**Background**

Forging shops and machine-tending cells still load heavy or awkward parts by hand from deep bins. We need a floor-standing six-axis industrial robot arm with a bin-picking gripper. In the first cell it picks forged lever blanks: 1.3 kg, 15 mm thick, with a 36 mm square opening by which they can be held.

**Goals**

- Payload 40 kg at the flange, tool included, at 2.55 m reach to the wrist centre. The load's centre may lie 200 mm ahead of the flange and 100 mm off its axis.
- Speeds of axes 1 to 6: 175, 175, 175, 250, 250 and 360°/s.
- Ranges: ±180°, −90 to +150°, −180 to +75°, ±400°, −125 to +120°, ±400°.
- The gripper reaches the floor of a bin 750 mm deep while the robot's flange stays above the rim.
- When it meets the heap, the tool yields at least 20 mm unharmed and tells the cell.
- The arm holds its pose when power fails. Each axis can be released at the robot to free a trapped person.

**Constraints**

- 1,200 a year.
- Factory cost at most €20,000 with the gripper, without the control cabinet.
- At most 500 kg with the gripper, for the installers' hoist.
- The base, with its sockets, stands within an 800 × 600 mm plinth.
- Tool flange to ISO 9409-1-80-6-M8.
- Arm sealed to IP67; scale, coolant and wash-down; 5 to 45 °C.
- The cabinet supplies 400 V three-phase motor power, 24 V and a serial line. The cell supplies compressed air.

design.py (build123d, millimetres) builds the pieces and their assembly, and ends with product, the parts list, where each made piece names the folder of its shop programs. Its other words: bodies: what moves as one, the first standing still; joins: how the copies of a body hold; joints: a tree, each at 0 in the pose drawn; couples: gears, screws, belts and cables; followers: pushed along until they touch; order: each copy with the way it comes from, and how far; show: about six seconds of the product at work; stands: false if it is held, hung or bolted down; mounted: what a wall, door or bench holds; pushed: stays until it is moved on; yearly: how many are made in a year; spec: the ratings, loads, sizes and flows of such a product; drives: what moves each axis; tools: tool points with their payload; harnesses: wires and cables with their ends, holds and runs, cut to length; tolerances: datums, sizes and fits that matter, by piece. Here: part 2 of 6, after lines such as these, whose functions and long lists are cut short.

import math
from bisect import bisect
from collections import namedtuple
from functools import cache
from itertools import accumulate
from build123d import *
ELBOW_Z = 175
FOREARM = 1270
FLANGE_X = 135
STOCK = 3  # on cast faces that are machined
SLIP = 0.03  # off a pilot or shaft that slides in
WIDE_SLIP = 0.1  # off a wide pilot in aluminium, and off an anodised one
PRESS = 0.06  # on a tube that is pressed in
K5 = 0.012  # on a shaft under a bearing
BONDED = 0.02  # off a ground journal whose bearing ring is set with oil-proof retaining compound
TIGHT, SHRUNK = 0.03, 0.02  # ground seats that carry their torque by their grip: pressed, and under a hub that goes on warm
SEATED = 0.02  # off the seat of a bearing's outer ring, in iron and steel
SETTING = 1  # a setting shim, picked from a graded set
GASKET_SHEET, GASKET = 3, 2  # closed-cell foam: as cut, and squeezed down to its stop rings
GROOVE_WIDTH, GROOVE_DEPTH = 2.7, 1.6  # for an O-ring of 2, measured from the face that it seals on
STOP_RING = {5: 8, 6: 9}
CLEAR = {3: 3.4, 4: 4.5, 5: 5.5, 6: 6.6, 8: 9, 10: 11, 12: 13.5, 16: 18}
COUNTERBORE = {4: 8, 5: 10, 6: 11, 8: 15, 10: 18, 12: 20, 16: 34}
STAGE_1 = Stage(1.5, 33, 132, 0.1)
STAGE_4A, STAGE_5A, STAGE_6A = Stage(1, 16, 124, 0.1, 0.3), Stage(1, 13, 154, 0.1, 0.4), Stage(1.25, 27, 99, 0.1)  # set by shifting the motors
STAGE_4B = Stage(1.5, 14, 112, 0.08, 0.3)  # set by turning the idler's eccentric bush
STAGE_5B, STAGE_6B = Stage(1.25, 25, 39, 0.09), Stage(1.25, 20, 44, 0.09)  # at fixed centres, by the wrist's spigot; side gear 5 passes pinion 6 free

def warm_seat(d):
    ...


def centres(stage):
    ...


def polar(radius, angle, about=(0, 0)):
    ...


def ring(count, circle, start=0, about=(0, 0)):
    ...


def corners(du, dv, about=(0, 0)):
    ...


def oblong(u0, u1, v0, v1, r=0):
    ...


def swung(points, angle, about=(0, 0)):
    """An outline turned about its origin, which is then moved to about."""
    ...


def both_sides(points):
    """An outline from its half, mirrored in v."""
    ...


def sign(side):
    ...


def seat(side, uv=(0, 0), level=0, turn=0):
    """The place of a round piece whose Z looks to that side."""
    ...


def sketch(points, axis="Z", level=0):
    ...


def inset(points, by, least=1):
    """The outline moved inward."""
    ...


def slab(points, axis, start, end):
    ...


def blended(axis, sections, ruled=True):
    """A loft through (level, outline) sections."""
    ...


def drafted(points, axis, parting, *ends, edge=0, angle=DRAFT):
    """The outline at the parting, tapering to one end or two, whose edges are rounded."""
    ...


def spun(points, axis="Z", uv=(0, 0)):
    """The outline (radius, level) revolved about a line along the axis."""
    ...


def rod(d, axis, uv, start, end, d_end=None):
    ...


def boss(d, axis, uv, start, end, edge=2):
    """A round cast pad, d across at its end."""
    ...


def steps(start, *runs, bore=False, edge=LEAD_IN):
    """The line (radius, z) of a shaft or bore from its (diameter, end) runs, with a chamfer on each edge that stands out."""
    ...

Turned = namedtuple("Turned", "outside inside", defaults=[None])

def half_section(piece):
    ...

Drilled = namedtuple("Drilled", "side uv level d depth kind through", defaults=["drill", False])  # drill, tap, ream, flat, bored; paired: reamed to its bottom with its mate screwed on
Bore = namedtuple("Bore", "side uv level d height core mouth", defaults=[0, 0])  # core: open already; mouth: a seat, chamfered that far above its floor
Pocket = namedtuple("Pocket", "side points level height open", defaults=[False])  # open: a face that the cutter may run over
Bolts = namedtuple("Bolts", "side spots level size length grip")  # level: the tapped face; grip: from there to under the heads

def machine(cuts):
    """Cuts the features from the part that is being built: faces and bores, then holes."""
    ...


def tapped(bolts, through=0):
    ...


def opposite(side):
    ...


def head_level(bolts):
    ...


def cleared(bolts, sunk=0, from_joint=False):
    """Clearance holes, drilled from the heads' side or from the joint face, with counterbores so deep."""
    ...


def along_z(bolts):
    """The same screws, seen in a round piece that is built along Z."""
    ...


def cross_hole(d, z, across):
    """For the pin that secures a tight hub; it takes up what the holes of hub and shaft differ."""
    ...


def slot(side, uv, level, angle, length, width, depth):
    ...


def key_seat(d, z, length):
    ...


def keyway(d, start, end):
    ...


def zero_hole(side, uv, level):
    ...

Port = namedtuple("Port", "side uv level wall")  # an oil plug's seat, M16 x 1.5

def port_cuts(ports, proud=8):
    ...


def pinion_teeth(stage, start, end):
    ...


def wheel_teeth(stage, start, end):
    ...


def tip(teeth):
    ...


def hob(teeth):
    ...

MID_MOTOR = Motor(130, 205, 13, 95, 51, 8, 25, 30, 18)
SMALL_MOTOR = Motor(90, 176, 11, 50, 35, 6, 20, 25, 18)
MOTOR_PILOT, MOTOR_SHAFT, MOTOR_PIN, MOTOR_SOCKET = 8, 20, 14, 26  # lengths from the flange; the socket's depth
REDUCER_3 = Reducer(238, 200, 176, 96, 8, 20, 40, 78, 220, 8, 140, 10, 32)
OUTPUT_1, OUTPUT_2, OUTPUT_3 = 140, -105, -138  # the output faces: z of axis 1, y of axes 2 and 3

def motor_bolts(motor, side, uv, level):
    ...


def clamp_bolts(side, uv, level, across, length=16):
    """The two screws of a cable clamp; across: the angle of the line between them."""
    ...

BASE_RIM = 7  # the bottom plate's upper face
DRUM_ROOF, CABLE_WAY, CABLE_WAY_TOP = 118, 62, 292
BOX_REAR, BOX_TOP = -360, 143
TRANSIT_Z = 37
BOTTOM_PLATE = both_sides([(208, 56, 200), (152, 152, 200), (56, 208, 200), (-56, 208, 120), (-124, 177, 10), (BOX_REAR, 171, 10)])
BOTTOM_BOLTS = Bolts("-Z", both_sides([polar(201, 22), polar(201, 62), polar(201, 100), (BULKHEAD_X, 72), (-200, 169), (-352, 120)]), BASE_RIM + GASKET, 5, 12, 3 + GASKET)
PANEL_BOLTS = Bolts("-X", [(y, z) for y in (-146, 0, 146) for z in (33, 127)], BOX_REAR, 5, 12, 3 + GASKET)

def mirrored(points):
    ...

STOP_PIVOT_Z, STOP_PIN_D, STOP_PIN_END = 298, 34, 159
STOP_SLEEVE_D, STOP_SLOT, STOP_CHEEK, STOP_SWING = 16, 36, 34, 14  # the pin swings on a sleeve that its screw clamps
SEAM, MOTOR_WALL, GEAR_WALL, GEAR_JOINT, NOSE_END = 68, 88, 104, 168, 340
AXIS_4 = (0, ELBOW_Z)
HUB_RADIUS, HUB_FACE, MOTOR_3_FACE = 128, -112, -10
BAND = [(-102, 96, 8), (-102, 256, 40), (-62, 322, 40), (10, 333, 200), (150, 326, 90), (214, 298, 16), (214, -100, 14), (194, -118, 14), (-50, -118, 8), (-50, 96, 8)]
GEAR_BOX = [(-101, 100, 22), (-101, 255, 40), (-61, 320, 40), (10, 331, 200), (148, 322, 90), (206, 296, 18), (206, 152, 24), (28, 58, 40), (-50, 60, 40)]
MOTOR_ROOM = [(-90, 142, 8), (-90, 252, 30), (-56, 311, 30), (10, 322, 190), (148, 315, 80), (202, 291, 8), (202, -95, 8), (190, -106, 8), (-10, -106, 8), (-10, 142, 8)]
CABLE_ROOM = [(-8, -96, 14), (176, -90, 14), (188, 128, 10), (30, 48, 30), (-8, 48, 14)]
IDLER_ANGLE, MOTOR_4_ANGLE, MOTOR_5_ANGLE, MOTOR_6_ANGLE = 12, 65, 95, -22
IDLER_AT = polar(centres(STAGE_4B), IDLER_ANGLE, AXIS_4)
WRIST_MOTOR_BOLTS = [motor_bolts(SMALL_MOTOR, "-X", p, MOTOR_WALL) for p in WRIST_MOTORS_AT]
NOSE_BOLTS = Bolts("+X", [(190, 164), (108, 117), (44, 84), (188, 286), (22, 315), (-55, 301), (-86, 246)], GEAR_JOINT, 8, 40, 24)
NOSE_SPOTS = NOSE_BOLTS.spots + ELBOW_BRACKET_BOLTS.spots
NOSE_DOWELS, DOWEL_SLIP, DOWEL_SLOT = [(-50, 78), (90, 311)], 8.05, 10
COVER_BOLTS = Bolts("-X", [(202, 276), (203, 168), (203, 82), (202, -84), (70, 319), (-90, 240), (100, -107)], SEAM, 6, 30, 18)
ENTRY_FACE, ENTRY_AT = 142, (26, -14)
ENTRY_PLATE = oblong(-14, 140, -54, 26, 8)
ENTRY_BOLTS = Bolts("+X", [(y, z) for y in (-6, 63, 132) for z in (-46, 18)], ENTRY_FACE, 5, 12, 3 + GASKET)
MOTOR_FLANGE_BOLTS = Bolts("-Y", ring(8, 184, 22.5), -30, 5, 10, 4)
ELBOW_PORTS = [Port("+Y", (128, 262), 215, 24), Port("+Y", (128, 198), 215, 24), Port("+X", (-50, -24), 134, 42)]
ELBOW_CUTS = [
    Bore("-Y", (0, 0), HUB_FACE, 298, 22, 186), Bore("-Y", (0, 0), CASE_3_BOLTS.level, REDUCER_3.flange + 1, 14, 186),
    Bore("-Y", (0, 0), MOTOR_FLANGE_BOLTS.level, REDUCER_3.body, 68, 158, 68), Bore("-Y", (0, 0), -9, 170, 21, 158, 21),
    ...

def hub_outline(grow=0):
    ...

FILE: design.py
@cache
def elbow_skin():
    with BuildPart() as skin:
        add(drafted(BAND, "X", SEAM, 112, edge=5))
        add(drafted(inset(GEAR_BOX, 0.5), "X", SEAM + 2, GEAR_JOINT + STOCK, angle=1.1))
        add(blended("X", [(108, [(-46, -114, 12), (204, -110, 22), (206, 150, 12), (-46, 150, 12)]), (135, [(-44, -96, 10), (180, -90, 14), (190, 146, 10), (-44, 146, 10)])]))
        add(slab(hub_outline(), "Y", -125, 0) & drafted(oblong(HUB_FACE - 7, -12, -150, 150), "X", SEAM, -135, 145, angle=1.1))
        add(drafted(inset(ENTRY_PLATE, -4), "X", 130, ENTRY_FACE + STOCK, angle=10))
        add(blended("X", [(SEAM, oblong(-127, -90, 68, 152, 4)), (112, oblong(-126, -91, 69, 151, 4)), (166, oblong(-124, -92, 71, 104, 4))]))  # stop lug
        add(blended("X", [(110, oblong(84, 207, 85, 105, 6)), (136, oblong(85, 192, 88, 102, 6)), (148, oblong(86, 136, 90, 100, 4))]))  # rib under the gear box
        add([drafted(oblong(190, 218, p.uv[1] - 17, p.uv[1] + 17, 5), "X", SEAM, 146, edge=3, angle=1.1) for p in ELBOW_PORTS[:2]])
    return skin.part


def gear_room(start, end, rim=10):
    return drafted(inset(GEAR_BOX, rim, 6), "X", start, end, edge=4, angle=1).cut(*[rod(21, "X", p, start, end, 24) for p in NOSE_SPOTS + NOSE_DOWELS])


@cache
def elbow_hollows():
    with BuildPart() as room:
        add(drafted(MOTOR_ROOM, "X", SEAM - 8, MOTOR_WALL - STOCK, edge=3))
        add([rod(19, "X", p, SEAM - 9, MOTOR_WALL, 21) for p in COVER_BOLTS.spots], mode=Mode.SUBTRACT)
        add(drafted(CABLE_ROOM, "X", SEAM, 125, edge=5, angle=4))
        add(gear_room(GEAR_JOINT + 10, GEAR_WALL).cut(*[boss(42, "X", p, GEAR_WALL - 1, GEAR_WALL + STOCK) for p in (AXIS_4, IDLER_AT)], *[boss(14, "X", p, GEAR_WALL - 1, GEAR_WALL + 4) for b in WRIST_MOTOR_BOLTS for p in b.spots]))
    return room.part


def elbow_core():
    return spun([(0, -135), (96, -135), (96, -34, 3), (81, -33), (81, -4), (0, -4)], "Y")


@cache
def make_elbow_housing():
    with BuildPart() as housing:
        add(elbow_skin())
        add(elbow_hollows(), mode=Mode.SUBTRACT)
        add(elbow_core(), mode=Mode.SUBTRACT)
        machine(ELBOW_CUTS)
    return housing.part


REAR_CUP, FRONT_CUP, IDLER_FRONT = 243, 300, 208  # bearing shoulders
ECCENTRIC, BUSH_D, BUSH_FACE, BUSH_END, BUSH_CIRCLE = 0.1, 41, 200, 210, 51  # the idler's bush, drawn in the middle of its setting
BUSH_AT = polar(ECCENTRIC, IDLER_ANGLE - 90, IDLER_AT)
BUSH_BOLTS = Bolts("-X", [polar(BUSH_CIRCLE / 2, IDLER_ANGLE + a, BUSH_AT) for a in (-90, -22.5, 22.5, 90)], BUSH_FACE, 4, 16, 5)
NOSE_SHOULDER = 200
NOSE_RIM = 19  # thick enough to feed the screws' bosses as the casting freezes
NOSE_CROWN = [(-84, 134, 40), (-84, 216, 60), (-46, 260, 60), (6, 270, 100), (56, 256, 70), (94, 214, 50), (94, 142, 50), (30, 82, 60), (-40, 86, 50)]
NOSE_VAULT = [(-68, 134, 20), (-70, 240, 20), (-40, 290, 20), (10, 299, 100), (140, 298, 30), (173, 272, 16), (173, 180, 16), (30, 96, 30), (-30, 98, 30)]
NOSE_ROOM = [(0, 160), (89, 160), (88, 198, 4), (72, 206, 4), (67, 220), (67, 238), (61, 242), (60, 280, 3), (0, 280)]
NOSE_MOUTH = [(0, 294), (60, 294, 3), (61, 302), (66, 306), (68, 350), (0, 350)]
NOSE_PORTS = [Port("+X", p, 214, 26) for p in ((78, 286), (36, 283))]
PORT_BOSS = 194  # where their bosses end inside
SCREW_POCKET, POCKET_ANGLES = [(-19, 0, 9), (40, -34, 9), (40, 34, 9)], (-30, -62, -62, 35, 90, 130, 180)
NOSE_ZERO = zero_hole("+Y", (NOSE_END - 6, ELBOW_Z), 87.5)
NOSE_CUTS = [
    Pocket("-X", inset(GEAR_BOX, -2), GEAR_JOINT, STOCK + 1, True), Drilled("-X", NOSE_DOWELS[0], GEAR_JOINT, DOWEL_SLIP, 11, "ream"),
    slot("-X", NOSE_DOWELS[1], GEAR_JOINT, Vector(1, 0).get_angle(Vector(NOSE_DOWELS[1]) - Vector(NOSE_DOWELS[0])), DOWEL_SLOT, DOWEL_SLIP, 11),
    Bore("-X", BUSH_AT, BUSH_FACE, 72, STOCK + 1), Bore("-X", AXIS_4, REAR_CUP - 23, 142, 23, 120), Bore("-X", AXIS_4, REAR_CUP, warm_seat(140), 23, 120, 23), Bore("-X", AXIS_4, 272, 130, 29, 120),
    Bore("-X", BUSH_AT, BUSH_END + 1, BUSH_D, 11, 0, 11), *tapped(BUSH_BOLTS), NOSE_ZERO,
    Bore("+X", AXIS_4, NOSE_END, 182, STOCK + 1, 130), Bore("+X", AXIS_4, NOSE_END - 13, 150, 13, 130, 13), Bore("+X", AXIS_4, FRONT_CUP, warm_seat(140), 27, 120, 27),
    Bore("+X", AXIS_4, 271, 130, 29),
    *[Drilled("+X", p, head_level(NOSE_BOLTS) + 2, COUNTERBORE[8], 2, "flat") for p in NOSE_BOLTS.spots], *cleared(NOSE_BOLTS._replace(spots=NOSE_SPOTS), 0, True),
    *port_cuts(NOSE_PORTS, 42)]
BRACKET_SEAT = [(-120, 134, 4), (-88, 126, 8), (-54, 90, 60), (6, 79, 8), (10, 40, 4), (-120, 40, 4)]


@cache
def nose_skin():
    with BuildPart() as skin:
        add(blended("X", [(GEAR_JOINT - STOCK, inset(GEAR_BOX, 2)), (NOSE_SHOULDER, inset(GEAR_BOX, 3)), (NOSE_SHOULDER + 6, inset(GEAR_BOX, 8)), (262, NOSE_CROWN)]))
        add(spun([(0, 190), (97, 190), (95, 270, 10), (89, 280, 10), (87, NOSE_END + STOCK), (0, NOSE_END + STOCK)], "X", AXIS_4))
        add(drafted(inset(BRACKET_SEAT, -2), "X", 300, head_level(NOSE_BOLTS), angle=1), mode=Mode.SUBTRACT)
        for p, a in zip(NOSE_BOLTS.spots, POCKET_ANGLES):
            add(drafted(swung(SCREW_POCKET, a, p), "X", head_level(NOSE_BOLTS) + 2, 290, angle=-1.1), mode=Mode.SUBTRACT)
        add(spun(NOSE_MOUTH, "X", AXIS_4), mode=Mode.SUBTRACT)
    return skin.part


@cache
def nose_room():
    with BuildPart() as room:
        add(gear_room(GEAR_JOINT - 10, 184, NOSE_RIM))
        round_pockets = [drafted(inset(outline, -9), "X", 178, 212, angle=-1.1) for outline in [inset(BRACKET_SEAT, -2), *[swung(SCREW_POCKET, a, p) for p, a in zip(NOSE_BOLTS.spots, POCKET_ANGLES)]]]
        add(blended("X", [(x, inset(GEAR_BOX, by, 6)) for x, by in ((179, NOSE_RIM + 1), (194, NOSE_RIM + 2), (203, 34))]).cut(*round_pockets))  # cores the shoulder out between the screws
        add(blended("X", [(180, NOSE_VAULT), (208, inset(NOSE_VAULT, 1)), (254, inset(NOSE_CROWN, 10))]))
        add([rod(180, "X", AXIS_4, 216, 270), *[rod(36, "X", port.uv, PORT_BOSS, 270) for port in NOSE_PORTS]], mode=Mode.SUBTRACT)
        add(spun(NOSE_ROOM, "X", AXIS_4))
        add(rod(68, "X", BUSH_AT, BUSH_FACE - STOCK, 270) - rod(135, "X", AXIS_4, 190, 280), mode=Mode.SUBTRACT)  # boss all round the idler's bush
    return room.part


@cache
def make_nose_housing():
    with BuildPart() as nose:
        add(nose_skin())
        add(nose_room(), mode=Mode.SUBTRACT)
        machine(NOSE_CUTS)
    return nose.part


COVER_RIM, COVER_WALL, COVER_STOCK = SEAM - GASKET, 6, 4
HUB_SEAL, HUB_GAP = 5, 3.5  # foam between the cover and the hub: free, and squeezed
COVER_UPPER = [(COVER_RIM + COVER_STOCK, [(-102, 134, 14), (-102, 256, 40), (-62, 322, 40), (10, 333, 200), (150, 326, 90), (211, 298, 18), (211, 20, 14), (10, 20, 14), (-28, 134, 14)]),
               (-212, [(-88, 142, 26), (-88, 256, 40), (-54, 312, 40), (10, 320, 200), (140, 316, 80), (186, 296, 28), (186, 28, 16), (20, 28, 16), (-14, 142, 14)]),
               (-250, [(-70, 158, 14), (-70, 246, 30), (-42, 286, 30), (10, 292, 190), (130, 290, 70), (166, 274, 16), (166, 30, 14), (34, 30, 14), (0, 158, 24)])]
COVER_LOWER = [(COVER_RIM + COVER_STOCK, [(-36, -118, 14), (194, -118, 16), (214, -100, 16), (214, 150, 14), (-36, 150, 14)]),
               (-60, [(-33, -115, 16), (186, -115, 26), (211, -90, 26), (211, 104, 18), (-33, 146, 16)]),
               (-200, [(-29, -108, 24), (164, -108, 42), (208, -58, 42), (208, 68, 26), (-29, 142, 24)]),
               (-262, [(-24, -80, 30), (150, -80, 40), (199, -38, 40), (199, 60, 28), (-24, 132, 28)]),
               (-276, [(2, -40, 20), (134, -40, 24), (166, -18, 24), (166, 40, 18), (2, 96, 20)])]
COVER_HOLE = 7  # ISO 273, coarse
COVER_CUTS = [Pocket("+X", inset(BAND, -3), COVER_RIM, COVER_STOCK + 1, True), *[Drilled("+X", p, COVER_RIM, COVER_HOLE, COVER_BOLTS.grip - GASKET, through=True) for p in COVER_BOLTS.spots],
              Drilled("-Z", (52, 150), -118, 6, 9, through=True)]  # a drain: motors and plugs under the cover are sealed themselves
HEAD_SEAT, HEAD_SEAT_STOCK = 10.6, 2
COVER_SEATS = [Bore("-X", p, head_level(COVER_BOLTS), HEAD_SEAT, HEAD_SEAT_STOCK + 1) for p in COVER_BOLTS.spots]  # spot faces for the screws' heads


def eased(sections, share):
    """The section that far along the Bezier curve that these control."""
    mix = lambda a, b: [mix(*pair) for pair in zip(a, b)] if isinstance(a, (list, tuple)) else a + (b - a) * share
    return eased(mix(sections, sections[1:]), share) if len(sections) > 1 else sections[0]


def cover_lobes(wall=0):
    def hollow(sections):
        return [(x + wall * (1 if k in (0, len(sections) - 1) else 0.4), inset(points, wall)) for k, (x, points) in enumerate(sections)]
    return [blended("X", hollow(COVER_UPPER)), blended("X", [eased(hollow(COVER_LOWER), k / 16) for k in range(17)], False)]


def hub_recess(gap=HUB_GAP):
    return slab([(SEAM + 14, 130.4 + gap), *hub_outline(gap)[1:3], (SEAM + 14, -130.4 - gap)], "Y", -60, 0) & drafted(oblong(-44, gap - 12, -150, 150), "X", SEAM, -140, angle=1.1)


def screw_scoops(wall=0):
    """The grooves in which the cover's screws lie; they run out of the wall toward the rear."""
    scoops = []
    for (y, z), way in zip(COVER_BOLTS.spots, (0, 0, 0, 0, 90, 180, -90)):
        shape = lambda shift, grow: swung(inset(oblong(shift - 8, shift + 40, -10, 10, 8), -wall - grow), way, (y, z))
        start = head_level(COVER_BOLTS)
        scoops.append(blended("X", [(start + (6 * wall or -HEAD_SEAT_STOCK), shape(0, 0)), (-290, shape(0, 7))]))
    return scoops


@cache
def rear_cover_skin():
    with BuildPart() as skin:
        add(cover_lobes())
        add(screw_scoops(), mode=Mode.SUBTRACT)
        add(hub_recess(), mode=Mode.SUBTRACT)
    return skin.part


@cache
def rear_cover_room():
    with BuildPart() as room:
        add(cover_lobes(COVER_WALL))
        add(screw_scoops(COVER_WALL), mode=Mode.SUBTRACT)
    return room.part


@cache
def make_rear_cover():
    with BuildPart() as cover:
        add(rear_cover_skin())
        add(rear_cover_room(), mode=Mode.SUBTRACT)
        machine([*COVER_CUTS, *COVER_SEATS])
    return cover.part


# ---------------------------------------------------------------- forearm tube and wrist castings
TUBE_START, WRIST_JOINT, TUBE_FLANGE = 362, -212, 27
TUBE_END = FOREARM + WRIST_JOINT
TUBE = [(0, TUBE_START - STOCK), (84, TUBE_START - STOCK), (83, 380, 24), (58, 428, 70), (51, TUBE_END - 46, 16), (66, TUBE_END - 24), (0, TUBE_END - 24)]
TUBE_ROOM = [(0, 320), (55, 320), (55, 392, 20), (49, 430, 60), (43, TUBE_END - 108, 10), (18, TUBE_END - 96, 2), (18, TUBE_END - 81), (21, TUBE_END - 78), (21, TUBE_END - 41),
             (28, TUBE_END - 40), (28, TUBE_END - 10), (0, TUBE_END - 10)]
GEAR_POCKET, GEAR_POCKET_DEPTH = both_sides([(69, 29.5, 28), (0, 31.5), (-69, 29.5, 28)]), 21  # the flange stays solid above and below the side gears
WRIST_FLANGE = [(80, 78, 38), (0, 80), (-80, 78, 38), (-80, -78, 38), (0, -80), (80, -78, 38)]
TUBE_BOLTS = Bolts("-X", ring(10, 146, 18), TUBE_START, 8, 25, 11)
WRIST_BOLTS = Bolts("+X", corners(65, 48) + corners(48, 65), WRIST_JOINT, 8, 60, 46)
WRIST_SPIGOT, SPIGOT_HEIGHT, WRIST_DOWEL = 148, 5, (60, 60)  # the spigot is turned with the bearing seats and centres the wrist; the dowel clocks it in a radial slot
PINION_BEARING, TUBE_BEARING, TUBE_SEAL = 44, 84, 91  # depths of their shoulders
CIRCLIP, CIRCLIP_GROOVE = 2, (65, 27.85, 30)  # DIN 472, 62 x 2: the groove's diameter and depths
TUBE_CLAMPS = [("-Z", (x, 0), -61) for x in (640, 860)]
End = namedtuple("End", "side level outside core bores spigot", defaults=[()])  # bores, spigot: lines (radius, depth)
TUBE_ENDS = [End("-X", TUBE_START, 170, 110, steps(0, (120, 6), (110, 7), bore=True)[:4]),
             End("+X", TUBE_END, 200, 36, steps(-SPIGOT_HEIGHT, (140, 3), (62, PINION_BEARING), (50, TUBE_BEARING - 12), (47 - SEATED, TUBE_BEARING), (40, TUBE_SEAL), (36, 96), bore=True)[:-3] + [(17.5, TUBE_SEAL)],
                 steps(-SPIGOT_HEIGHT, (WRIST_SPIGOT - SLIP, 0), (200, 1))[:3])]
TUBE_CUTS = [
    *tapped(TUBE_BOLTS), *tapped(WRIST_BOLTS._replace(level=TUBE_END)), Drilled("+X", WRIST_DOWEL, TUBE_END, 8, 11.5),
    *[c for side, (x, y), level in TUBE_CLAMPS for c in (Pocket(side, oblong(x - 17, x + 17, -30, 30), level, 5, True), *tapped(clamp_bolts(side, (x, y), level, 90)))]]


@cache
def forearm_skin():
    with BuildPart() as skin:
        add(spun(TUBE, "X"))
        add(slab(WRIST_FLANGE, "X", TUBE_END - TUBE_FLANGE - 1, TUBE_END + STOCK) & drafted(oblong(TUBE_END - TUBE_FLANGE, TUBE_END + 20, -90, 90), "Y", 0, -81, 81, angle=1.1))
        add(rod(WRIST_SPIGOT + 2 * STOCK, "X", (0, 0), TUBE_END, TUBE_END + SPIGOT_HEIGHT + STOCK))
        add([drafted(oblong(x - 14, x + 14, level - 4, -40, 4), "Y", 0, -27, 27, edge=2) for _, (x, _), level in TUBE_CLAMPS])
    return skin.part


def forearm_room():
    return spun(TUBE_ROOM, "X") + slab(GEAR_POCKET, "X", TUBE_END - GEAR_POCKET_DEPTH, TUBE_END + 30)


@cache
def make_forearm_tube():
    with BuildPart() as tube:
        add(forearm_skin())
        add(forearm_room(), mode=Mode.SUBTRACT)
        add([seat(opposite(e.side), level=e.level) * spun([(0, -10), (e.outside, -10), (e.outside, 0), *e.spigot[::-1], *e.bores, (0, e.bores[-1][1])]) for e in TUBE_ENDS], mode=Mode.SUBTRACT)
        add(rod(CIRCLIP_GROOVE[0], "X", (0, 0), *[TUBE_END - depth for depth in CIRCLIP_GROOVE[1:]]), mode=Mode.SUBTRACT)
        machine(TUBE_CUTS)
    return tube.part


EAR, GAP, LEFT_EAR, RIGHT_EAR, WRIST_WIDTH, EAR_BORE = 95, 36, 72, -94, 108, 166
SIDE_SHAFT_Y = centres(STAGE_5B)
PLATE_FACE, SIDE_BEARING, SIDE_FLOAT = -170, -88, 0.3  # the rear bearing locates each side shaft
SPIGOT_SEAT = SPIGOT_HEIGHT + GROOVE_DEPTH  # an O-ring lies under the spigot's end
PLATE_SEAT = PLATE_FACE - WRIST_JOINT - SPIGOT_SEAT
TILT_SEAT, SHIM, PRELOAD = GAP + 9, 0.5, 0.02  # each shim of axis 5 is picked that much thicker than its measured gap; how the two share it sets the crown wheel
EAR_FLOOR = TILT_SEAT + 12
EAR_ROOM = [(43, EAR_FLOOR + STOCK), (56, EAR_FLOOR + STOCK), (58, TILT_SEAT, 2), (82, TILT_SEAT, 3), (82, EAR_FLOOR + 2), (79, EAR_FLOOR + 4)]
FORK_SECTIONS = [(WRIST_JOINT - STOCK, 80, 80, 38), (-170, 80, 79, 38), (-135, 80, 73, 32), (-84, 80, 73, 26), (-36, 72, 85, 12)]  # x, half width, half height, corner
FORK_GAP = [(130, 130), (-140, 130), (-140, 80), (-90, 50, 20), (-90, -50, 20), (-140, -80), (-140, -130), (130, -130)]
PLATE_BOLTS = Bolts("-X", corners(22, 52), PLATE_FACE, 5, 20, 12)
PLATE_DOWEL = (0, 56)  # clocks the bearing plate in a radial slot
LEFT_COVER_BOLTS = Bolts("+Y", ring(8, 177, 22.5), LEFT_EAR, 4, 12, 4)
RIGHT_COVER_BOLTS = Bolts("-Y", ring(8, 177, 22.5), RIGHT_EAR, 4, 12, 4)
FORK_EYES = [(-103, 29), (-103, -29)]  # for the fixture and for hose holders
FORK_CLAMPS = [(side, (-128, -13), sign(side) * 86) for side in ("+Y", "-Y")]
FORK_PORTS = [Port(side, (-128, 23.5), sign(side) * 83, 36) for side in ("+Y", "-Y")]
LEVEL_SCREWS = [Bolts(side, [(-134, -19)], sign(side) * 82.5, 6, 8, 0) for side in ("+Y", "-Y")]  # the oil's level is checked here
FORK_POCKETS = [([(-166, 36, 5.1), (-91, 41, 5.1), (-91, 96, 5.1), (-166, 96, 5.1)], 57.5), (oblong(-166, -91, 53, 96, 5.1), 40)]  # outline and floor, round the wrist's screws
FORK_ZERO = zero_hole("+X", (48, 0), EAR)
FORK_CUTS = [
    Pocket("-X", oblong(-82, 82, -82, 82), WRIST_JOINT, STOCK + 1, True), Bore("-X", (0, 0), WRIST_JOINT + SPIGOT_SEAT, WRIST_SPIGOT, SPIGOT_SEAT, 128, SPIGOT_SEAT),
    Bore("-X", (0, 0), PLATE_FACE, 140, PLATE_SEAT, 66, PLATE_SEAT),
    *cleared(WRIST_BOLTS, 0, True), *tapped(PLATE_BOLTS), Drilled("-X", PLATE_DOWEL, PLATE_FACE, 6, 8, "ream"), slot("-X", WRIST_DOWEL, WRIST_JOINT, 45, DOWEL_SLOT, DOWEL_SLIP, 11),
    *[c for s in (1, -1) for c in (Drilled("-X", (s * SIDE_SHAFT_Y, 0), -114, 37, 58, "flat"), Drilled("-X", (s * SIDE_SHAFT_Y, 0), -114, 40, 114 + SIDE_BEARING + SIDE_FLOAT, "bored"))],
    *[c for side, face in (("+Y", LEFT_EAR), ("-Y", -RIGHT_EAR)) for s in [sign(side)] for c in (
        Bore(side, (0, 0), s * face, 2 * EAR + 1, 12, 154), Bore(side, (0, 0), s * EAR_FLOOR, EAR_BORE, face - EAR_FLOOR, 84, face - EAR_FLOOR),
        Bore(side, (0, 0), s * (TILT_SEAT - SHIM), warm_seat(100), 12 + SHIM, 84, 12 + SHIM), Bore(side, (0, 0), s * (GAP - 1), 95, 10 - SHIM, 84, 10 - SHIM),
        *[Pocket(side, points, s * floor, 30) for upper, floor in FORK_POCKETS for points in (upper, mirrored(upper))])],
    *[c for where in FORK_CLAMPS for c in tapped(clamp_bolts(*where, 90))],
    *[Drilled(side, p, sign(side) * 80, 9, 80, through=True) for side in ("+Y", "-Y") for p in FORK_EYES],
    *tapped(LEFT_COVER_BOLTS), *tapped(RIGHT_COVER_BOLTS), *port_cuts(FORK_PORTS), FORK_ZERO,
    *[c for b in LEVEL_SCREWS for c in (Drilled(b.side, b.spots[0], b.level + sign(b.side) * 4, 13, 4, "flat"), *tapped(b, 22))]]


@cache
def fork_skin():
    with BuildPart() as skin:
        add(blended("X", [(x, [(w, h - 2, r), (0, h), (-w, h - 2, r), (-w, 2 - h, r), (0, -h), (w, 2 - h, r)]) for x, w, h, r in FORK_SECTIONS]))
        add(spun([(0, RIGHT_EAR - STOCK), (EAR - 2, RIGHT_EAR - STOCK), (EAR + 0.5, 0), (EAR - 1.5, LEFT_EAR + STOCK), (0, LEFT_EAR + STOCK)], "Y"))
        add([drafted(oblong(-143, -113, -38, 38, 13), "Y", s * 70, s * 86, edge=1.5, angle=5) for s in (1, -1)])  # pads for plugs and fittings
        add([drafted(oblong(-120, -84, -22, 22, 4), "Y", s * 70, s * 83, edge=1.5, angle=5) for s in (1, -1)])
        add(drafted(oblong(70, EAR + 1.5, -32, 32, 4), "Y", 0, 58, edge=1.5))  # calibration pad
    return skin.part


@cache
def fork_room():
    with BuildPart() as room:
        add(slab(FORK_GAP, "Y", -GAP, GAP))
        add(spun(both_sides([(84, 20), (85, GAP - 1), (100, GAP + 14), (101, 20)]), "Y") & slab(oblong(-30, 110, -110, 110), "Y", -60, 60))  # the ears' inner edges
        add([spun([(0, -100), (25, -100), (24, -51, 5), (0, -51)], "X", (s * SIDE_SHAFT_Y, 0)) for s in (1, -1)], mode=Mode.SUBTRACT)  # round the bevel pinions
        add(spun([(0, -115), (79, -115), *mirrored(EAR_ROOM)[::-1], *EAR_ROOM, (79, 100), (0, 100)], "Y"))
        add(drafted(oblong(-66, 66, -36, 36, 26), "X", PLATE_FACE - 6, -113, edge=4))
        add([rod(28, "X", (s * SIDE_SHAFT_Y, 0), -120, -60) for s in (1, -1)])
        add(rod(132, "X", (0, 0), WRIST_JOINT - 20, PLATE_FACE - STOCK))
    return room.part


@cache
def make_wrist_fork():
    with BuildPart() as fork:
        add(fork_skin())
        add(fork_room(), mode=Mode.SUBTRACT)
        machine(FORK_CUTS)
    return fork.part


TILT_RADIUS, TILT_SIDE, TILT_NOSE = 47, GAP - 2, 117
TRUNNION_FACE, TRUNNION_CIRCLE = TILT_SIDE - 2.5, 71
TRUNNION_SPOTS, TRUNNION_DOWELS = [[polar(TRUNNION_CIRCLE / 2, s * a) for s in (1, -1) for a in angles] for angles in ((68, 109, 126, 143), (82, 95))]  # the dowels take the torque of axis 5
TRUNNION_DOWEL, TRUNNION_DOWEL_DEPTH = 5, 8
GEAR_WAY = oblong(-7, 8.5, -37, 37, 5.5)  # the flange's gear goes in through the left side
TRUNNION_BOLTS = [Bolts(side, TRUNNION_SPOTS, sign(side) * TRUNNION_FACE, 5, 35, 25.5) for side in ("+Y", "-Y")]
TILT_PLUGS = [(Bolts("+Z", [(x, 0)], level, 6, 8, 0), wall) for x, level, wall in ((0, TILT_RADIUS - 1, 9), (75, 29.5, 9))]  # they let the air out as the wrist is filled
FLANGE_REAR_CUP, FLANGE_FRONT_CUP = 59, 92
TILT_CUTS = [
    *[c for b in TRUNNION_BOLTS for c in (Bore(b.side, (0, 0), sign(b.side) * TILT_SIDE, 100, STOCK + 1, 54), Bore(b.side, (0, 0), b.level, 80, TILT_SIDE - TRUNNION_FACE, 54, TILT_SIDE - TRUNNION_FACE),
                                          Bore(b.side, (0, 0), 0, 62, TRUNNION_FACE, 54), *tapped(b))],
    Pocket("+Y", GEAR_WAY, -1, TRUNNION_FACE + 1), *[Drilled("-Y", p, -TRUNNION_FACE, TRUNNION_DOWEL, TRUNNION_DOWEL_DEPTH, "paired") for p in TRUNNION_DOWELS],
    *[c for b, wall in TILT_PLUGS for c in (Drilled("+Z", b.spots[0], b.level + 2, 13, 2, "flat"), *tapped(b, wall))], zero_hole("+Y", (TILT_NOSE - 5, 0), 37),
    Bore("+X", (0, 0), TILT_NOSE, 80, STOCK + 1, 32), Bore("+X", (0, 0), TILT_NOSE - 7, 62, 7, 32, 7), Bore("+X", (0, 0), FLANGE_FRONT_CUP, 55 - SEATED, 18, 32, 18),
    Bore("+X", (0, 0), FLANGE_FRONT_CUP - 4, 49, 4, 32), Bore("+X", (0, 0), FLANGE_REAR_CUP - 1, 42, 30, 32),
    Bore("-X", (0, 0), -40, 53, 8, 32), Bore("-X", (0, 0), -33, 50, 7, 32, 7), Drilled("-X", (0, 0), -33, 48, 33 + 46, "flat"), Drilled("-X", (0, 0), 46, 47 - SEATED, FLANGE_REAR_CUP - 46, "bored")]


@cache
def tilt_skin():
    with BuildPart() as skin:
        add(spun(both_sides([(0, TILT_SIDE + STOCK), (TILT_RADIUS - 1, TILT_SIDE + STOCK, 4), (TILT_RADIUS, 0)]), "Y"))
        add(spun([(0, 10), (30.5, 10), (30.5, 100, 2), (37, 105, 3), (37, TILT_NOSE + STOCK), (0, TILT_NOSE + STOCK)], "X"))
        add(spun([(0, 18), (42.5, 18), (42.5, 32, 8), (30, 53), (0, 53)], "X") & slab(oblong(0, 60, -50, 50), "Y", -TILT_SIDE - 1, TILT_SIDE + 1))  # blend from the drum to the nose
    return skin.part


@cache
def tilt_room():
    with BuildPart() as room:
        add(rod(56, "Y", (0, 0), -50, 50))
        add(spun([(0, -65), (18, -65), (18, -14), (28, -11), (37.5, -3, 2), (37.5, 30.8, 2), (33.5, 35.5, 2), (21, 41.2), (18, 45.5), (18, 140), (0, 140)], "X") & slab(oblong(-70, 150, -40, 40), "Y", -TRUNNION_FACE - 1, TRUNNION_FACE + 1))
    return room.part


@cache
def make_tilt_housing():
    with BuildPart() as housing:
        add(tilt_skin())
        add(tilt_room(), mode=Mode.SUBTRACT)
        machine(TILT_CUTS)
    return housing.part


# ---------------------------------------------------------------- gears and shafts
def round_piece(shape, teeth=None, cuts=()):
    with BuildPart() as piece:
        revolve(half_section(shape), Axis.Z)
        if teeth:
            hob(teeth)
        machine(cuts)
    return piece.part


def plain_bore(d, start, end):
    return steps(start, (d, end), bore=True)


def motor_pinion(motor, stage, end, *necks):
    """Shape, teeth and pin hole of a pinion whose shank is pressed into the motor's shaft, in a jig that grips that shaft and lines up the pin holes; z runs from the motor's flange."""
    teeth = pinion_teeth(stage, necks[-1][1], end)
    return (Turned(steps(MOTOR_SHAFT - MOTOR_SOCKET + 1, (motor.socket + TIGHT, MOTOR_SHAFT), *necks, (tip(teeth), end))), teeth,
            [cross_hole(6, MOTOR_PIN, motor.socket + TIGHT)])


PINION_1 = motor_pinion(MID_MOTOR, STAGE_1, 57, (28, 35))
PINION_4 = motor_pinion(SMALL_MOTOR, STAGE_4A, 79, (22, 53), (14, 65))  # thin only where the hob runs out
PINION_5 = motor_pinion(SMALL_MOTOR, STAGE_5A, 59, (20, 32), (11, 45))
PINION_6 = motor_pinion(SMALL_MOTOR, STAGE_6A, 41, (21, 27))

SLEEVE_TOP = 246
CENTRE_GEAR_TEETH = wheel_teeth(STAGE_1, SLEEVE_TOP, SLEEVE_TOP + 20)
CENTRE_GEAR_BOLTS = Bolts("+Z", ring(6, 104), SLEEVE_TOP, 6, 25, 13)
CENTRE_GEAR = (Turned(steps(SLEEVE_TOP, (tip(CENTRE_GEAR_TEETH), CENTRE_GEAR_TEETH.end)), steps(SLEEVE_TOP, (85, head_level(CENTRE_GEAR_BOLTS)), (120, CENTRE_GEAR_TEETH.end), bore=True)),
               CENTRE_GEAR_TEETH, cleared(CENTRE_GEAR_BOLTS))

SPINDLE_END, WHEEL_4_BEARING = 194, 172
WHEEL_4_TEETH = wheel_teeth(STAGE_4B, 168, SPINDLE_END)
WHEEL_4_BOLTS = Bolts("-X", ring(10, 85), SPINDLE_END, 6, 25, 15)
WHEEL_4 = (Turned(steps(WHEEL_4_TEETH.start, (tip(WHEEL_4_TEETH), SPINDLE_END), (70 - K5, SPINDLE_END + 4)),
                  steps(WHEEL_4_TEETH.start, (47 - SEATED, WHEEL_4_BEARING + 12), (40, SPINDLE_END), (32, SPINDLE_END + 4), bore=True)), WHEEL_4_TEETH, cleared(along_z(WHEEL_4_BOLTS), 11))

IDLER_HUB, IDLER_SHOULDER, IDLER_SEAT = 136, 166, 17
IDLER_JOURNAL = 15 - BONDED  # wheel 4 covers the front bearing, so the finished idler slides into it afterwards
IDLER_KEY = (IDLER_SEAT, 150.5, 25)  # the seat, the key's middle and its length
IDLER_TEETH, IDLER_WHEEL_TEETH = pinion_teeth(STAGE_4B, IDLER_SHOULDER, 195), wheel_teeth(STAGE_4A, 154, IDLER_SHOULDER)
IDLER_SHAFT = (Turned(steps(GEAR_WALL - 9, (15 + K5, GEAR_WALL), (IDLER_SEAT - 0.3, IDLER_HUB - 1), (IDLER_SEAT + SHRUNK, IDLER_SHOULDER), (tip(IDLER_TEETH), IDLER_TEETH.end), (18, IDLER_FRONT - 11), (IDLER_JOURNAL, IDLER_FRONT), edge=0.3)),
               IDLER_TEETH, [key_seat(*IDLER_KEY)])
IDLER_WHEEL = (Turned(steps(IDLER_HUB, (30, IDLER_WHEEL_TEETH.start), (tip(IDLER_WHEEL_TEETH), IDLER_SHOULDER)), plain_bore(IDLER_SEAT, IDLER_HUB, IDLER_SHOULDER)),
               IDLER_WHEEL_TEETH, [keyway(IDLER_SEAT, IDLER_HUB, IDLER_SHOULDER)])
IDLER_BUSH = (Turned(steps(head_level(BUSH_BOLTS), (60, BUSH_FACE), (BUSH_D - SLIP, BUSH_END)), steps(head_level(BUSH_BOLTS), (30, BUSH_END), bore=True)), None,
              [Bore("-Z", (0, ECCENTRIC), IDLER_FRONT, 35 - SEATED, 13, 0, 13), *cleared(along_z(BUSH_BOLTS)._replace(spots=ring(16, BUSH_CIRCLE)))])

TUBE_D, TUBE_WALL, BAR_D = 25, 4, 15  # the long shafts of axes 5 and 6
TUBE_PINS, BAR_PINS = (159, FOREARM - 270), (110.5, FOREARM - 195)
DRIVE_TUBE_ENDS, DRIVE_BAR_ENDS = (140, FOREARM - 245), (GEAR_WALL - 9, FOREARM - 177.5)
SEAL_LEAD = (1.25, 3.5)  # the 20 degree cone that takes each end through its seals and bearings
TUBE_HUB, TUBE_FLOAT = 41, 1.5  # the bearing on wrist pinion 5 locates the tube; its rear end floats
PINION_SHOULDER = WRIST_JOINT - PINION_BEARING
WHEEL_5_TEETH, WHEEL_6_TEETH = wheel_teeth(STAGE_5A, 134, 146), wheel_teeth(STAGE_6A, 116, 128)
WHEEL_5_END = WHEEL_4_BEARING - TUBE_FLOAT
WHEEL_5 = (Turned(steps(134, (tip(WHEEL_5_TEETH), 146), (TUBE_HUB, 168.5), (31, WHEEL_5_END)), plain_bore(TUBE_D - TIGHT, 134, WHEEL_5_END)), WHEEL_5_TEETH, [cross_hole(6, TUBE_PINS[0], TUBE_HUB)])
WHEEL_6 = (Turned(steps(GEAR_WALL, (19, 105.5), (30, 116), (tip(WHEEL_6_TEETH), 128)), plain_bore(BAR_D - SHRUNK, GEAR_WALL, 128)), WHEEL_6_TEETH, [cross_hole(4, BAR_PINS[0], 30)])
WRIST_5_TEETH, WRIST_6_TEETH = pinion_teeth(STAGE_5B, -230, -212), pinion_teeth(STAGE_6B, -210, -199)
BAR_BUSH = (17, 15)  # outside and length: it steadies the bar behind wrist pinion 6
WRIST_PINION_5 = (Turned(steps(-283, (31, -281), (TUBE_HUB, PINION_SHOULDER), (35 + K5, PINION_SHOULDER + 14), (27.5, WRIST_5_TEETH.start), (tip(WRIST_5_TEETH), WRIST_5_TEETH.end)),
                         steps(-283, (TUBE_D - TIGHT, -244.5), (BAR_BUSH[0], WRIST_5_TEETH.end), bore=True)),
                  WRIST_5_TEETH, [cross_hole(6, TUBE_PINS[1] - FOREARM, TUBE_HUB)])
WRIST_PINION_6 = (Turned(steps(WRIST_6_TEETH.start, (tip(WRIST_6_TEETH), WRIST_6_TEETH.end), (21.5, -190.5), (19, -189)), plain_bore(BAR_D - SHRUNK, WRIST_6_TEETH.start, -189)),
                  WRIST_6_TEETH, [cross_hole(4, BAR_PINS[1] - FOREARM, 21.5)])

SIDE_SHAFT_END, SIDE_GEAR_END, SIDE_SEAT, SIDE_HUB, TOOTH_ENTRY = -229, PLATE_FACE - 12, 16, 30, 0.8  # each hub goes home against its bearing's inner ring
SIDE_KEY = (SIDE_SEAT, -206.5, 40)
SIDE_5_TEETH, SIDE_6_TEETH = [wheel_teeth(stage, pinion.start + 1, pinion.end - 1) for stage, pinion in ((STAGE_5B, WRIST_5_TEETH), (STAGE_6B, WRIST_6_TEETH))]
SIDE_GEARS = [(Turned(steps(SIDE_SHAFT_END, *behind, (tip(teeth), teeth.end), (SIDE_HUB, SIDE_GEAR_END - 2), (23, SIDE_GEAR_END), edge=TOOTH_ENTRY), plain_bore(SIDE_SEAT, SIDE_SHAFT_END, SIDE_GEAR_END)),
               teeth, [keyway(SIDE_SEAT, SIDE_SHAFT_END, SIDE_GEAR_END)]) for behind, teeth in (([], SIDE_5_TEETH), ([(SIDE_HUB, SIDE_6_TEETH.start)], SIDE_6_TEETH))]
BEVEL_SHANK, BEVEL_PIN, SIDE_MOUTH = -135, -126, SIDE_BEARING - 12  # the bevel pinion is cut on its shank, which carries the front bearing and is pressed into the side shaft
SIDE_SHAFT = (Turned(steps(SIDE_SHAFT_END, (SIDE_SEAT + SHRUNK, SIDE_GEAR_END + 0.5), (17 + K5, PLATE_FACE + SETTING), (22, BEVEL_SHANK - 11), (SIDE_HUB, SIDE_MOUTH - 2), (24, SIDE_MOUTH)),
                     steps(SIDE_SHAFT_END, (0, BEVEL_SHANK - 3), (17 - SHRUNK, SIDE_MOUTH), bore=True)), None, [key_seat(*SIDE_KEY), cross_hole(6, BEVEL_PIN, SIDE_HUB)])

SPINDLE_THREAD = (100, 2, SPINDLE_END, 214)  # diameter, pitch, from, to
SPINDLE = (Turned(steps(SPINDLE_END, (100, 214), (97, 220), (100 + K5, FRONT_CUP + 25), (125, NOSE_END + 2), (168, TUBE_START), (120 - WIDE_SLIP, TUBE_START + 5)),
                  steps(SPINDLE_END, (70, 280), (76, 338), (100, TUBE_START + 5), bore=True)), None, [*cleared(along_z(TUBE_BOLTS), 9, True), *tapped(along_z(WHEEL_4_BOLTS)), zero_hole("+X", (0, NOSE_END + 8), 84)])

CROWN_SEAT, CROWN_WEB, CROWN_CIRCLE, MITRE_BORE, END_WASHER = 68, 8, 44, 25, 5
MITRE_HUB, CROSS_HUB = (23, 43), (26.5, 45)  # face and back, from the apex: of the gear on the flange, and of the pinion on the cross shaft
MITRE_BEARING, COVER_BEARING = CROSS_HUB[1] + SETTING, 84
CROWN_BOLTS = Bolts("+Z", ring(8, CROWN_CIRCLE, 22.5), CROWN_SEAT, 6, 16, CROWN_WEB)

# The pilot centres each crown wheel. Four heavy spring pins 6 x 16 take up what the holes of wheel and hub differ; each shears at 13 kN, and 370 N m put 4.2 kN on it
CROWN_PINS = ring(4, CROWN_CIRCLE)
CROWN_PIN_HOLES = [Drilled("+Z", p, CROWN_SEAT, 6, CROWN_WEB + 1) for p in CROWN_PINS]
MITRE_BOLT, CROSS_BOLT = [Bolts("-Z", [(0, 0)], face + 1, 10, 25, END_WASHER + 1) for face, _ in (MITRE_HUB, CROSS_HUB)]  # each clamps gear, shims and inner rings solid against its shaft's shoulder
CROSS_FLAT = 10.5  # four ground flats drive the pinion, whose rim has no room for a keyway
CROSS_FLATS = [Pocket("-Z", swung(oblong(CROSS_FLAT + K5 / 2, 30, -20, 20, 6.5), a), MITRE_BEARING - 0.4, 19) for a in range(0, 360, 90)]
KEY_WIDTH, KEY_HEIGHT, KEY_ENDS, KEY_FLOOR = 8, 7, (23.5, 41.5), MITRE_BORE / 2 - 4  # two keys DIN 6885 B 8 x 7 x 18
KEY_SEATS = [Pocket(side, oblong(-KEY_WIDTH / 2, KEY_WIDTH / 2, 17, KEY_ENDS[1] + 3.1, 3.1), sign(side) * KEY_FLOOR, 5) for side in ("+X", "-X")]
TRUNNION_END, GEAR_RECESS = TILT_SEAT + 17, (62, 38)
TRUNNION_RUNS = ((80 + K5, TILT_SEAT + 10), (86, TRUNNION_END))


def trunnion_cuts(nose):
    """The screws' holes, and room for the rim of the flange's gear; nose: the way along Y in which the flange lies."""
    return [*cleared(along_z(TRUNNION_BOLTS[0])._replace(spots=[(z, nose * x) for x, z in TRUNNION_SPOTS]), 5), Bore("-Z", (0, nose * 7), GEAR_RECESS[1] - 1, 60, 6, 44)]


DRIVE_TRUNNION = (Turned(steps(TRUNNION_FACE, *TRUNNION_RUNS, (56, CROWN_SEAT), (30 - SLIP, 75)), steps(TRUNNION_FACE, GEAR_RECESS, (0, 75), bore=True)), None,
                  [*trunnion_cuts(-1), *tapped(CROWN_BOLTS), *CROWN_PIN_HOLES,
                   *[Drilled("+Z", (z, -x), TRUNNION_END, TRUNNION_DOWEL, TRUNNION_END - TRUNNION_FACE, "paired", True) for x, z in TRUNNION_DOWELS]])
HOLLOW_TRUNNION = (Turned(steps(TRUNNION_FACE, *TRUNNION_RUNS), steps(TRUNNION_FACE, GEAR_RECESS, (57, 42), (41, MITRE_BEARING), (47 - SEATED, 59), (58, TRUNNION_END), bore=True)), None, trunnion_cuts(1))
CROSS_SHAFT = (Turned(steps(CROSS_BOLT.level, (MITRE_BORE + K5, MITRE_BEARING + 12 + SETTING), (31, 60), (56, CROWN_SEAT), (30 - SLIP, COVER_BEARING - SETTING), (25 + K5, 96))), None,
               [*CROSS_FLATS, *tapped(CROSS_BOLT), *tapped(CROWN_BOLTS, 8), *[hole._replace(depth=8, through=True) for hole in CROWN_PIN_HOLES]])
# between the cones of axis 6: with its shim it sets their preload, and takes the end screw's force past the rollers
BEARING_SPACER = (Turned(steps(FLANGE_REAR_CUP + SETTING, (35, FLANGE_FRONT_CUP), edge=0.3), steps(FLANGE_REAR_CUP + SETTING, (25.1, 69), (30.2, FLANGE_FRONT_CUP), bore=True, edge=0.3)), None, [])
# ISO 9409-1-80-6-M8: pilot 50 H7, dowel 8 H7
TOOL_BOLTS = Bolts("+Z", ring(6, 80), 0, 8, 30, 16)
TOOL_DOWEL = (0, 40)
TOOL_FLANGE = (Turned(steps(MITRE_BOLT.level, (MITRE_BORE + K5, 70), (29, 91), (30 + K5, FLANGE_FRONT_CUP + 17), (40, TILT_NOSE + 2), (100, FLANGE_X)),
                      steps(MITRE_BOLT.level, (0, FLANGE_X - 8), (50, FLANGE_X), bore=True)), None,
               [*KEY_SEATS, *tapped(MITRE_BOLT), *tapped(TOOL_BOLTS._replace(level=FLANGE_X), 16), Drilled("+Z", TOOL_DOWEL, FLANGE_X, 8, 16, "ream", True),
                Drilled("+Z", (0, 0), FLANGE_X - 8, 5, 5), zero_hole("+X", (0, TILT_NOSE + 7), 50)])

BEARING_PLATE = (Turned(steps(PLATE_FACE - 18, (139, PLATE_FACE - 11), (140 - SLIP, PLATE_FACE))), None, [
    *[c for s in (1, -1) for c in (Bore("+Z", (s * SIDE_SHAFT_Y, 0), PLATE_FACE - 12, 40 - SEATED, 12, 0, 12), Bore("+Z", (s * SIDE_SHAFT_Y, 0), PLATE_FACE - 18.5, 34, 6.5))],
    Bore("-Z", (0, 0), PLATE_FACE - 9, 32 - SEATED, 9, 0, 9), Bore("-Z", (0, 0), PLATE_FACE + 0.5, 27, 9.5),
    *cleared(along_z(PLATE_BOLTS), 6), slot("+Z", PLATE_DOWEL, PLATE_FACE, 90, 8, 6 + SLIP, 9)])
MOTOR_3_BOLTS = motor_bolts(MID_MOTOR, "+Y", (0, 0), MOTOR_3_FACE)
MOTOR_FLANGE_GROOVE, CABLE_TUBE_GROOVE = -23, OUTPUT_1 + 10


def grooved(line, d, bore, z):
    """A shaft's line with an O-ring's groove at z, where its diameter is d."""
    floor, before, after = bore / 2 - GROOVE_DEPTH, z - GROOVE_WIDTH / 2, z + GROOVE_WIDTH / 2
    return [*[p for p in line if p[1] < z], (d / 2, before), (floor, before), (floor, after), (d / 2, after), *[p for p in line if p[1] > z]]


MOTOR_FLANGE = (Turned(grooved(steps(-39, (170, head_level(MOTOR_FLANGE_BOLTS)), (REDUCER_3.body - 0.4, MOTOR_FLANGE_BOLTS.level), (170 - WIDE_SLIP, MOTOR_3_FACE)), 170 - WIDE_SLIP, 170, MOTOR_FLANGE_GROOVE),
                       plain_bore(MID_MOTOR.pilot, -39, MOTOR_3_FACE)), None,
                [*cleared(along_z(MOTOR_FLANGE_BOLTS)), *tapped(along_z(MOTOR_3_BOLTS))])
CABLE_TUBE = (Turned(grooved(steps(OUTPUT_1 - 12, (78 + PRESS, OUTPUT_1 - 0.2), (70, CABLE_WAY_TOP)), 70, 70.5, CABLE_TUBE_GROOVE), steps(OUTPUT_1 - 12, (CABLE_WAY, CABLE_WAY_TOP), bore=True, edge=2)), None, [])
STOP_PIN = (Turned(steps(STOP_PIN_END - STOP_PIVOT_Z, (STOP_PIN_D, 17), edge=2)), None, [Drilled("+X", (0, 0), STOP_PIN_D / 2, STOP_SLEEVE_D + 0.2, STOP_PIN_D, through=True)])

COVER_GROOVE = (-5, -2.3, 162.8)  # from and to, below the ear's face; diameter: for an O-ring of 2


def cover_spigot(face):
    return steps(face - 7, (EAR_BORE - WIDE_SLIP, face + COVER_GROOVE[0]), (COVER_GROOVE[2], face + COVER_GROOVE[1]), (EAR_BORE - WIDE_SLIP, face), (187, face + 1), edge=0)[:-1]


LEFT_COVER = (Turned([*cover_spigot(LEFT_EAR), (93.5, 81.5), (91, 84), (72, 102), (66, 104), (36, 106.2), (35, 107.3), (30.7, 107.3), (30, WRIST_WIDTH)],
                     [(78.5, LEFT_EAR - 7), (78.5, 73), (62, 84), (24.1, 84), ((47 - SEATED) / 2, 84.6), ((47 - SEATED) / 2, 96), (20.5, 96), (20.5, 98), (0, 98), (0, WRIST_WIDTH)]), None,
              [*cleared(along_z(LEFT_COVER_BOLTS), 15, True), slot("+Z", (-50, 0), 106, 90, 20, 9, 3)])
RIGHT_COVER = (Turned([*cover_spigot(-RIGHT_EAR), (93.5, 100.5), (91, 103), (85, 105), (60, 105.5), (58, 107), (19, 107), (18, WRIST_WIDTH)],
                      [(78.5, -RIGHT_EAR - 7), (78.5, 96), (74, 100), (0, 100), (0, WRIST_WIDTH)]), None,
               cleared(RIGHT_COVER_BOLTS._replace(side="+Z", level=-RIGHT_EAR), 8, True))


@cache
def make_pinion_1():
    return round_piece(*PINION_1)


@cache
def make_pinion_4():
    return round_piece(*PINION_4)


@cache
def make_pinion_5():
    return round_piece(*PINION_5)


@cache
def make_pinion_6():
    return round_piece(*PINION_6)


@cache
def make_centre_gear():
    return round_piece(*CENTRE_GEAR)


@cache
def make_wheel_4():
    return round_piece(*WHEEL_4)


@cache
def make_idler_shaft():
    return round_piece(*IDLER_SHAFT)


@cache
def make_idler_wheel():
    return round_piece(*IDLER_WHEEL)


@cache
def make_wheel_5():
    return round_piece(*WHEEL_5)


@cache
def make_wheel_6():
    return round_piece(*WHEEL_6)


@cache
def make_wrist_pinion_5():
    return round_piece(*WRIST_PINION_5)


@cache
def make_wrist_pinion_6():
    return round_piece(*WRIST_PINION_6)


@cache
def make_side_gear_5():
    return round_piece(*SIDE_GEARS[0])


@cache
def make_side_gear_6():
    return round_piece(*SIDE_GEARS[1])


@cache
def make_idler_bush():
    return round_piece(*IDLER_BUSH)


@cache
def make_bearing_spacer():
    return round_piece(*BEARING_SPACER)


@cache
def make_side_shaft():
    return round_piece(*SIDE_SHAFT)


@cache
def make_spindle():
    return round_piece(*SPINDLE)


@cache
def make_drive_trunnion():
    return round_piece(*DRIVE_TRUNNION)


@cache
def make_hollow_trunnion():
    return round_piece(*HOLLOW_TRUNNION)


@cache
def make_cross_shaft():
    return round_piece(*CROSS_SHAFT)


@cache
def make_tool_flange():
    return round_piece(*TOOL_FLANGE)


@cache
def make_bearing_plate():
    return round_piece(*BEARING_PLATE)


@cache
def make_motor_flange():
    return round_piece(*MOTOR_FLANGE)


@cache
def make_cable_tube():
    return round_piece(*CABLE_TUBE)


@cache
def make_stop_pin():
    return round_piece(*STOP_PIN)


@cache
def make_left_wrist_cover():
    return round_piece(*LEFT_COVER)


@cache
def make_right_wrist_cover():
    return round_piece(*RIGHT_COVER)


def long_shaft(d, wall, ends, pin, places):
    (start, end), (drop, lead) = ends, SEAL_LEAD
    shape = Turned([(d / 2 - drop, start), (d / 2, start + lead), (d / 2, end - lead), (d / 2 - drop, end)], wall and [(d / 2 - wall, z) for z in ends])
    return round_piece(shape, None, [cross_hole(pin, z, d) for z in places])


def make_drive_tube():
    return long_shaft(TUBE_D, TUBE_WALL, DRIVE_TUBE_ENDS, 6, TUBE_PINS)


def make_drive_bar():
    return long_shaft(BAR_D, 0, DRIVE_BAR_ENDS, 4, BAR_PINS)


# ---------------------------------------------------------------- sheet pieces, gaskets and boards
Flat = namedtuple("Flat", "thickness points holes windows reamed", defaults=[(), (), ()])  # holes: (place, diameter); the reamed ones take press-in studs


def holes_for(*patterns):
    return [(p, CLEAR[b.size]) for b in patterns for p in b.spots]


def studs_for(*patterns):
    return [(p, b.size) for b in patterns for p in b.spots]


def gasket(outline, bolts, *windows):
    return Flat(GASKET_SHEET, outline, [(p, STOP_RING[bolts.size] - 0.5) for p in bolts.spots], windows)


def flat_piece(flat):
    with BuildPart() as piece:
        extrude(sketch(flat.points), flat.thickness, dir=(0, 0, 1))
        for window in flat.windows:
            extrude(sketch(window), flat.thickness, dir=(0, 0, 1), mode=Mode.SUBTRACT)
        for place, d in [*flat.holes, *flat.reamed]:
            with Locations((*place, flat.thickness)):
                Hole(d / 2)
    return piece.part


# the inside of the base
STANDOFF, STANDOFF_D, BOARD = 10, 5, 1.6
BOARD_LEVEL = BASE_RIM + STANDOFF
MEASURING_AT, MEASURING_SIZE = (-303, -58), (70, 164)  # both boards lift out through the lid's window
BRAKE_AT, BRAKE_SIZE = (-303, 77), (70, 96)
BATTERY_AT = (-303, -105)  # under the lid, and comes out with it
BATTERY_BOLTS = Bolts("-Z", ring(2, 58, 90, BATTERY_AT), BOX_TOP + GASKET, 5, 15, 8)
POTTING, POTTING_LENGTH = 24, 30  # a plug of resin, cast round the spread leads of a harness
TRANSIT_BORES = [(-23, TRANSIT_Z), (23, TRANSIT_Z)]
FEED_HOLE, FEED_FLANGE, FEED_STUDS = 40, 26, 20  # the motors' plugs pass the hole one by one
FEED_BOLTS = Bolts("+X", corners(FEED_STUDS, FEED_STUDS, ENTRY_AT), head_level(ENTRY_BOLTS), 4, 13, 5)
POWER_AT, SIGNAL_AT = (-66, 88), (30, 88)
BUTTONS_AT = [(y, z) for z in (100, 72) for y in (70, 96, 122)]
PANEL_FACE = BOX_REAR - PANEL_BOLTS.grip
POWER_BOLTS = Bolts("-X", corners(65, 16, POWER_AT), PANEL_FACE, 4, 13, 7)
SIGNAL_BOLTS = Bolts("-X", corners(12, 12, SIGNAL_AT), PANEL_FACE, 3, 7, 3)


def board_holes(size, about=(0, 0)):
    """At the corners, and half way along a long board."""
    return corners(size[0] / 2 - 5, size[1] / 2 - 5, about) + ring(2 * (size[1] > 150), size[0] - 10, 0, about)


BOARD_BOLTS = Bolts("+Z", board_holes(MEASURING_SIZE, MEASURING_AT) + board_holes(BRAKE_SIZE, BRAKE_AT), BOARD_LEVEL, 3, 6, BOARD)
MEASURING_BOARD, BRAKE_BOARD = [Flat(BOARD, oblong(-w / 2, w / 2, -h / 2, h / 2), [(p, 3.2) for p in board_holes((w, h))]) for w, h in (MEASURING_SIZE, BRAKE_SIZE)]
BOTTOM = Flat(3, BOTTOM_PLATE, [*holes_for(BOTTOM_BOLTS), ((40, 0), 12)], (), [(p, STANDOFF_D) for p in BOARD_BOLTS.spots])  # the large hole drains the drum
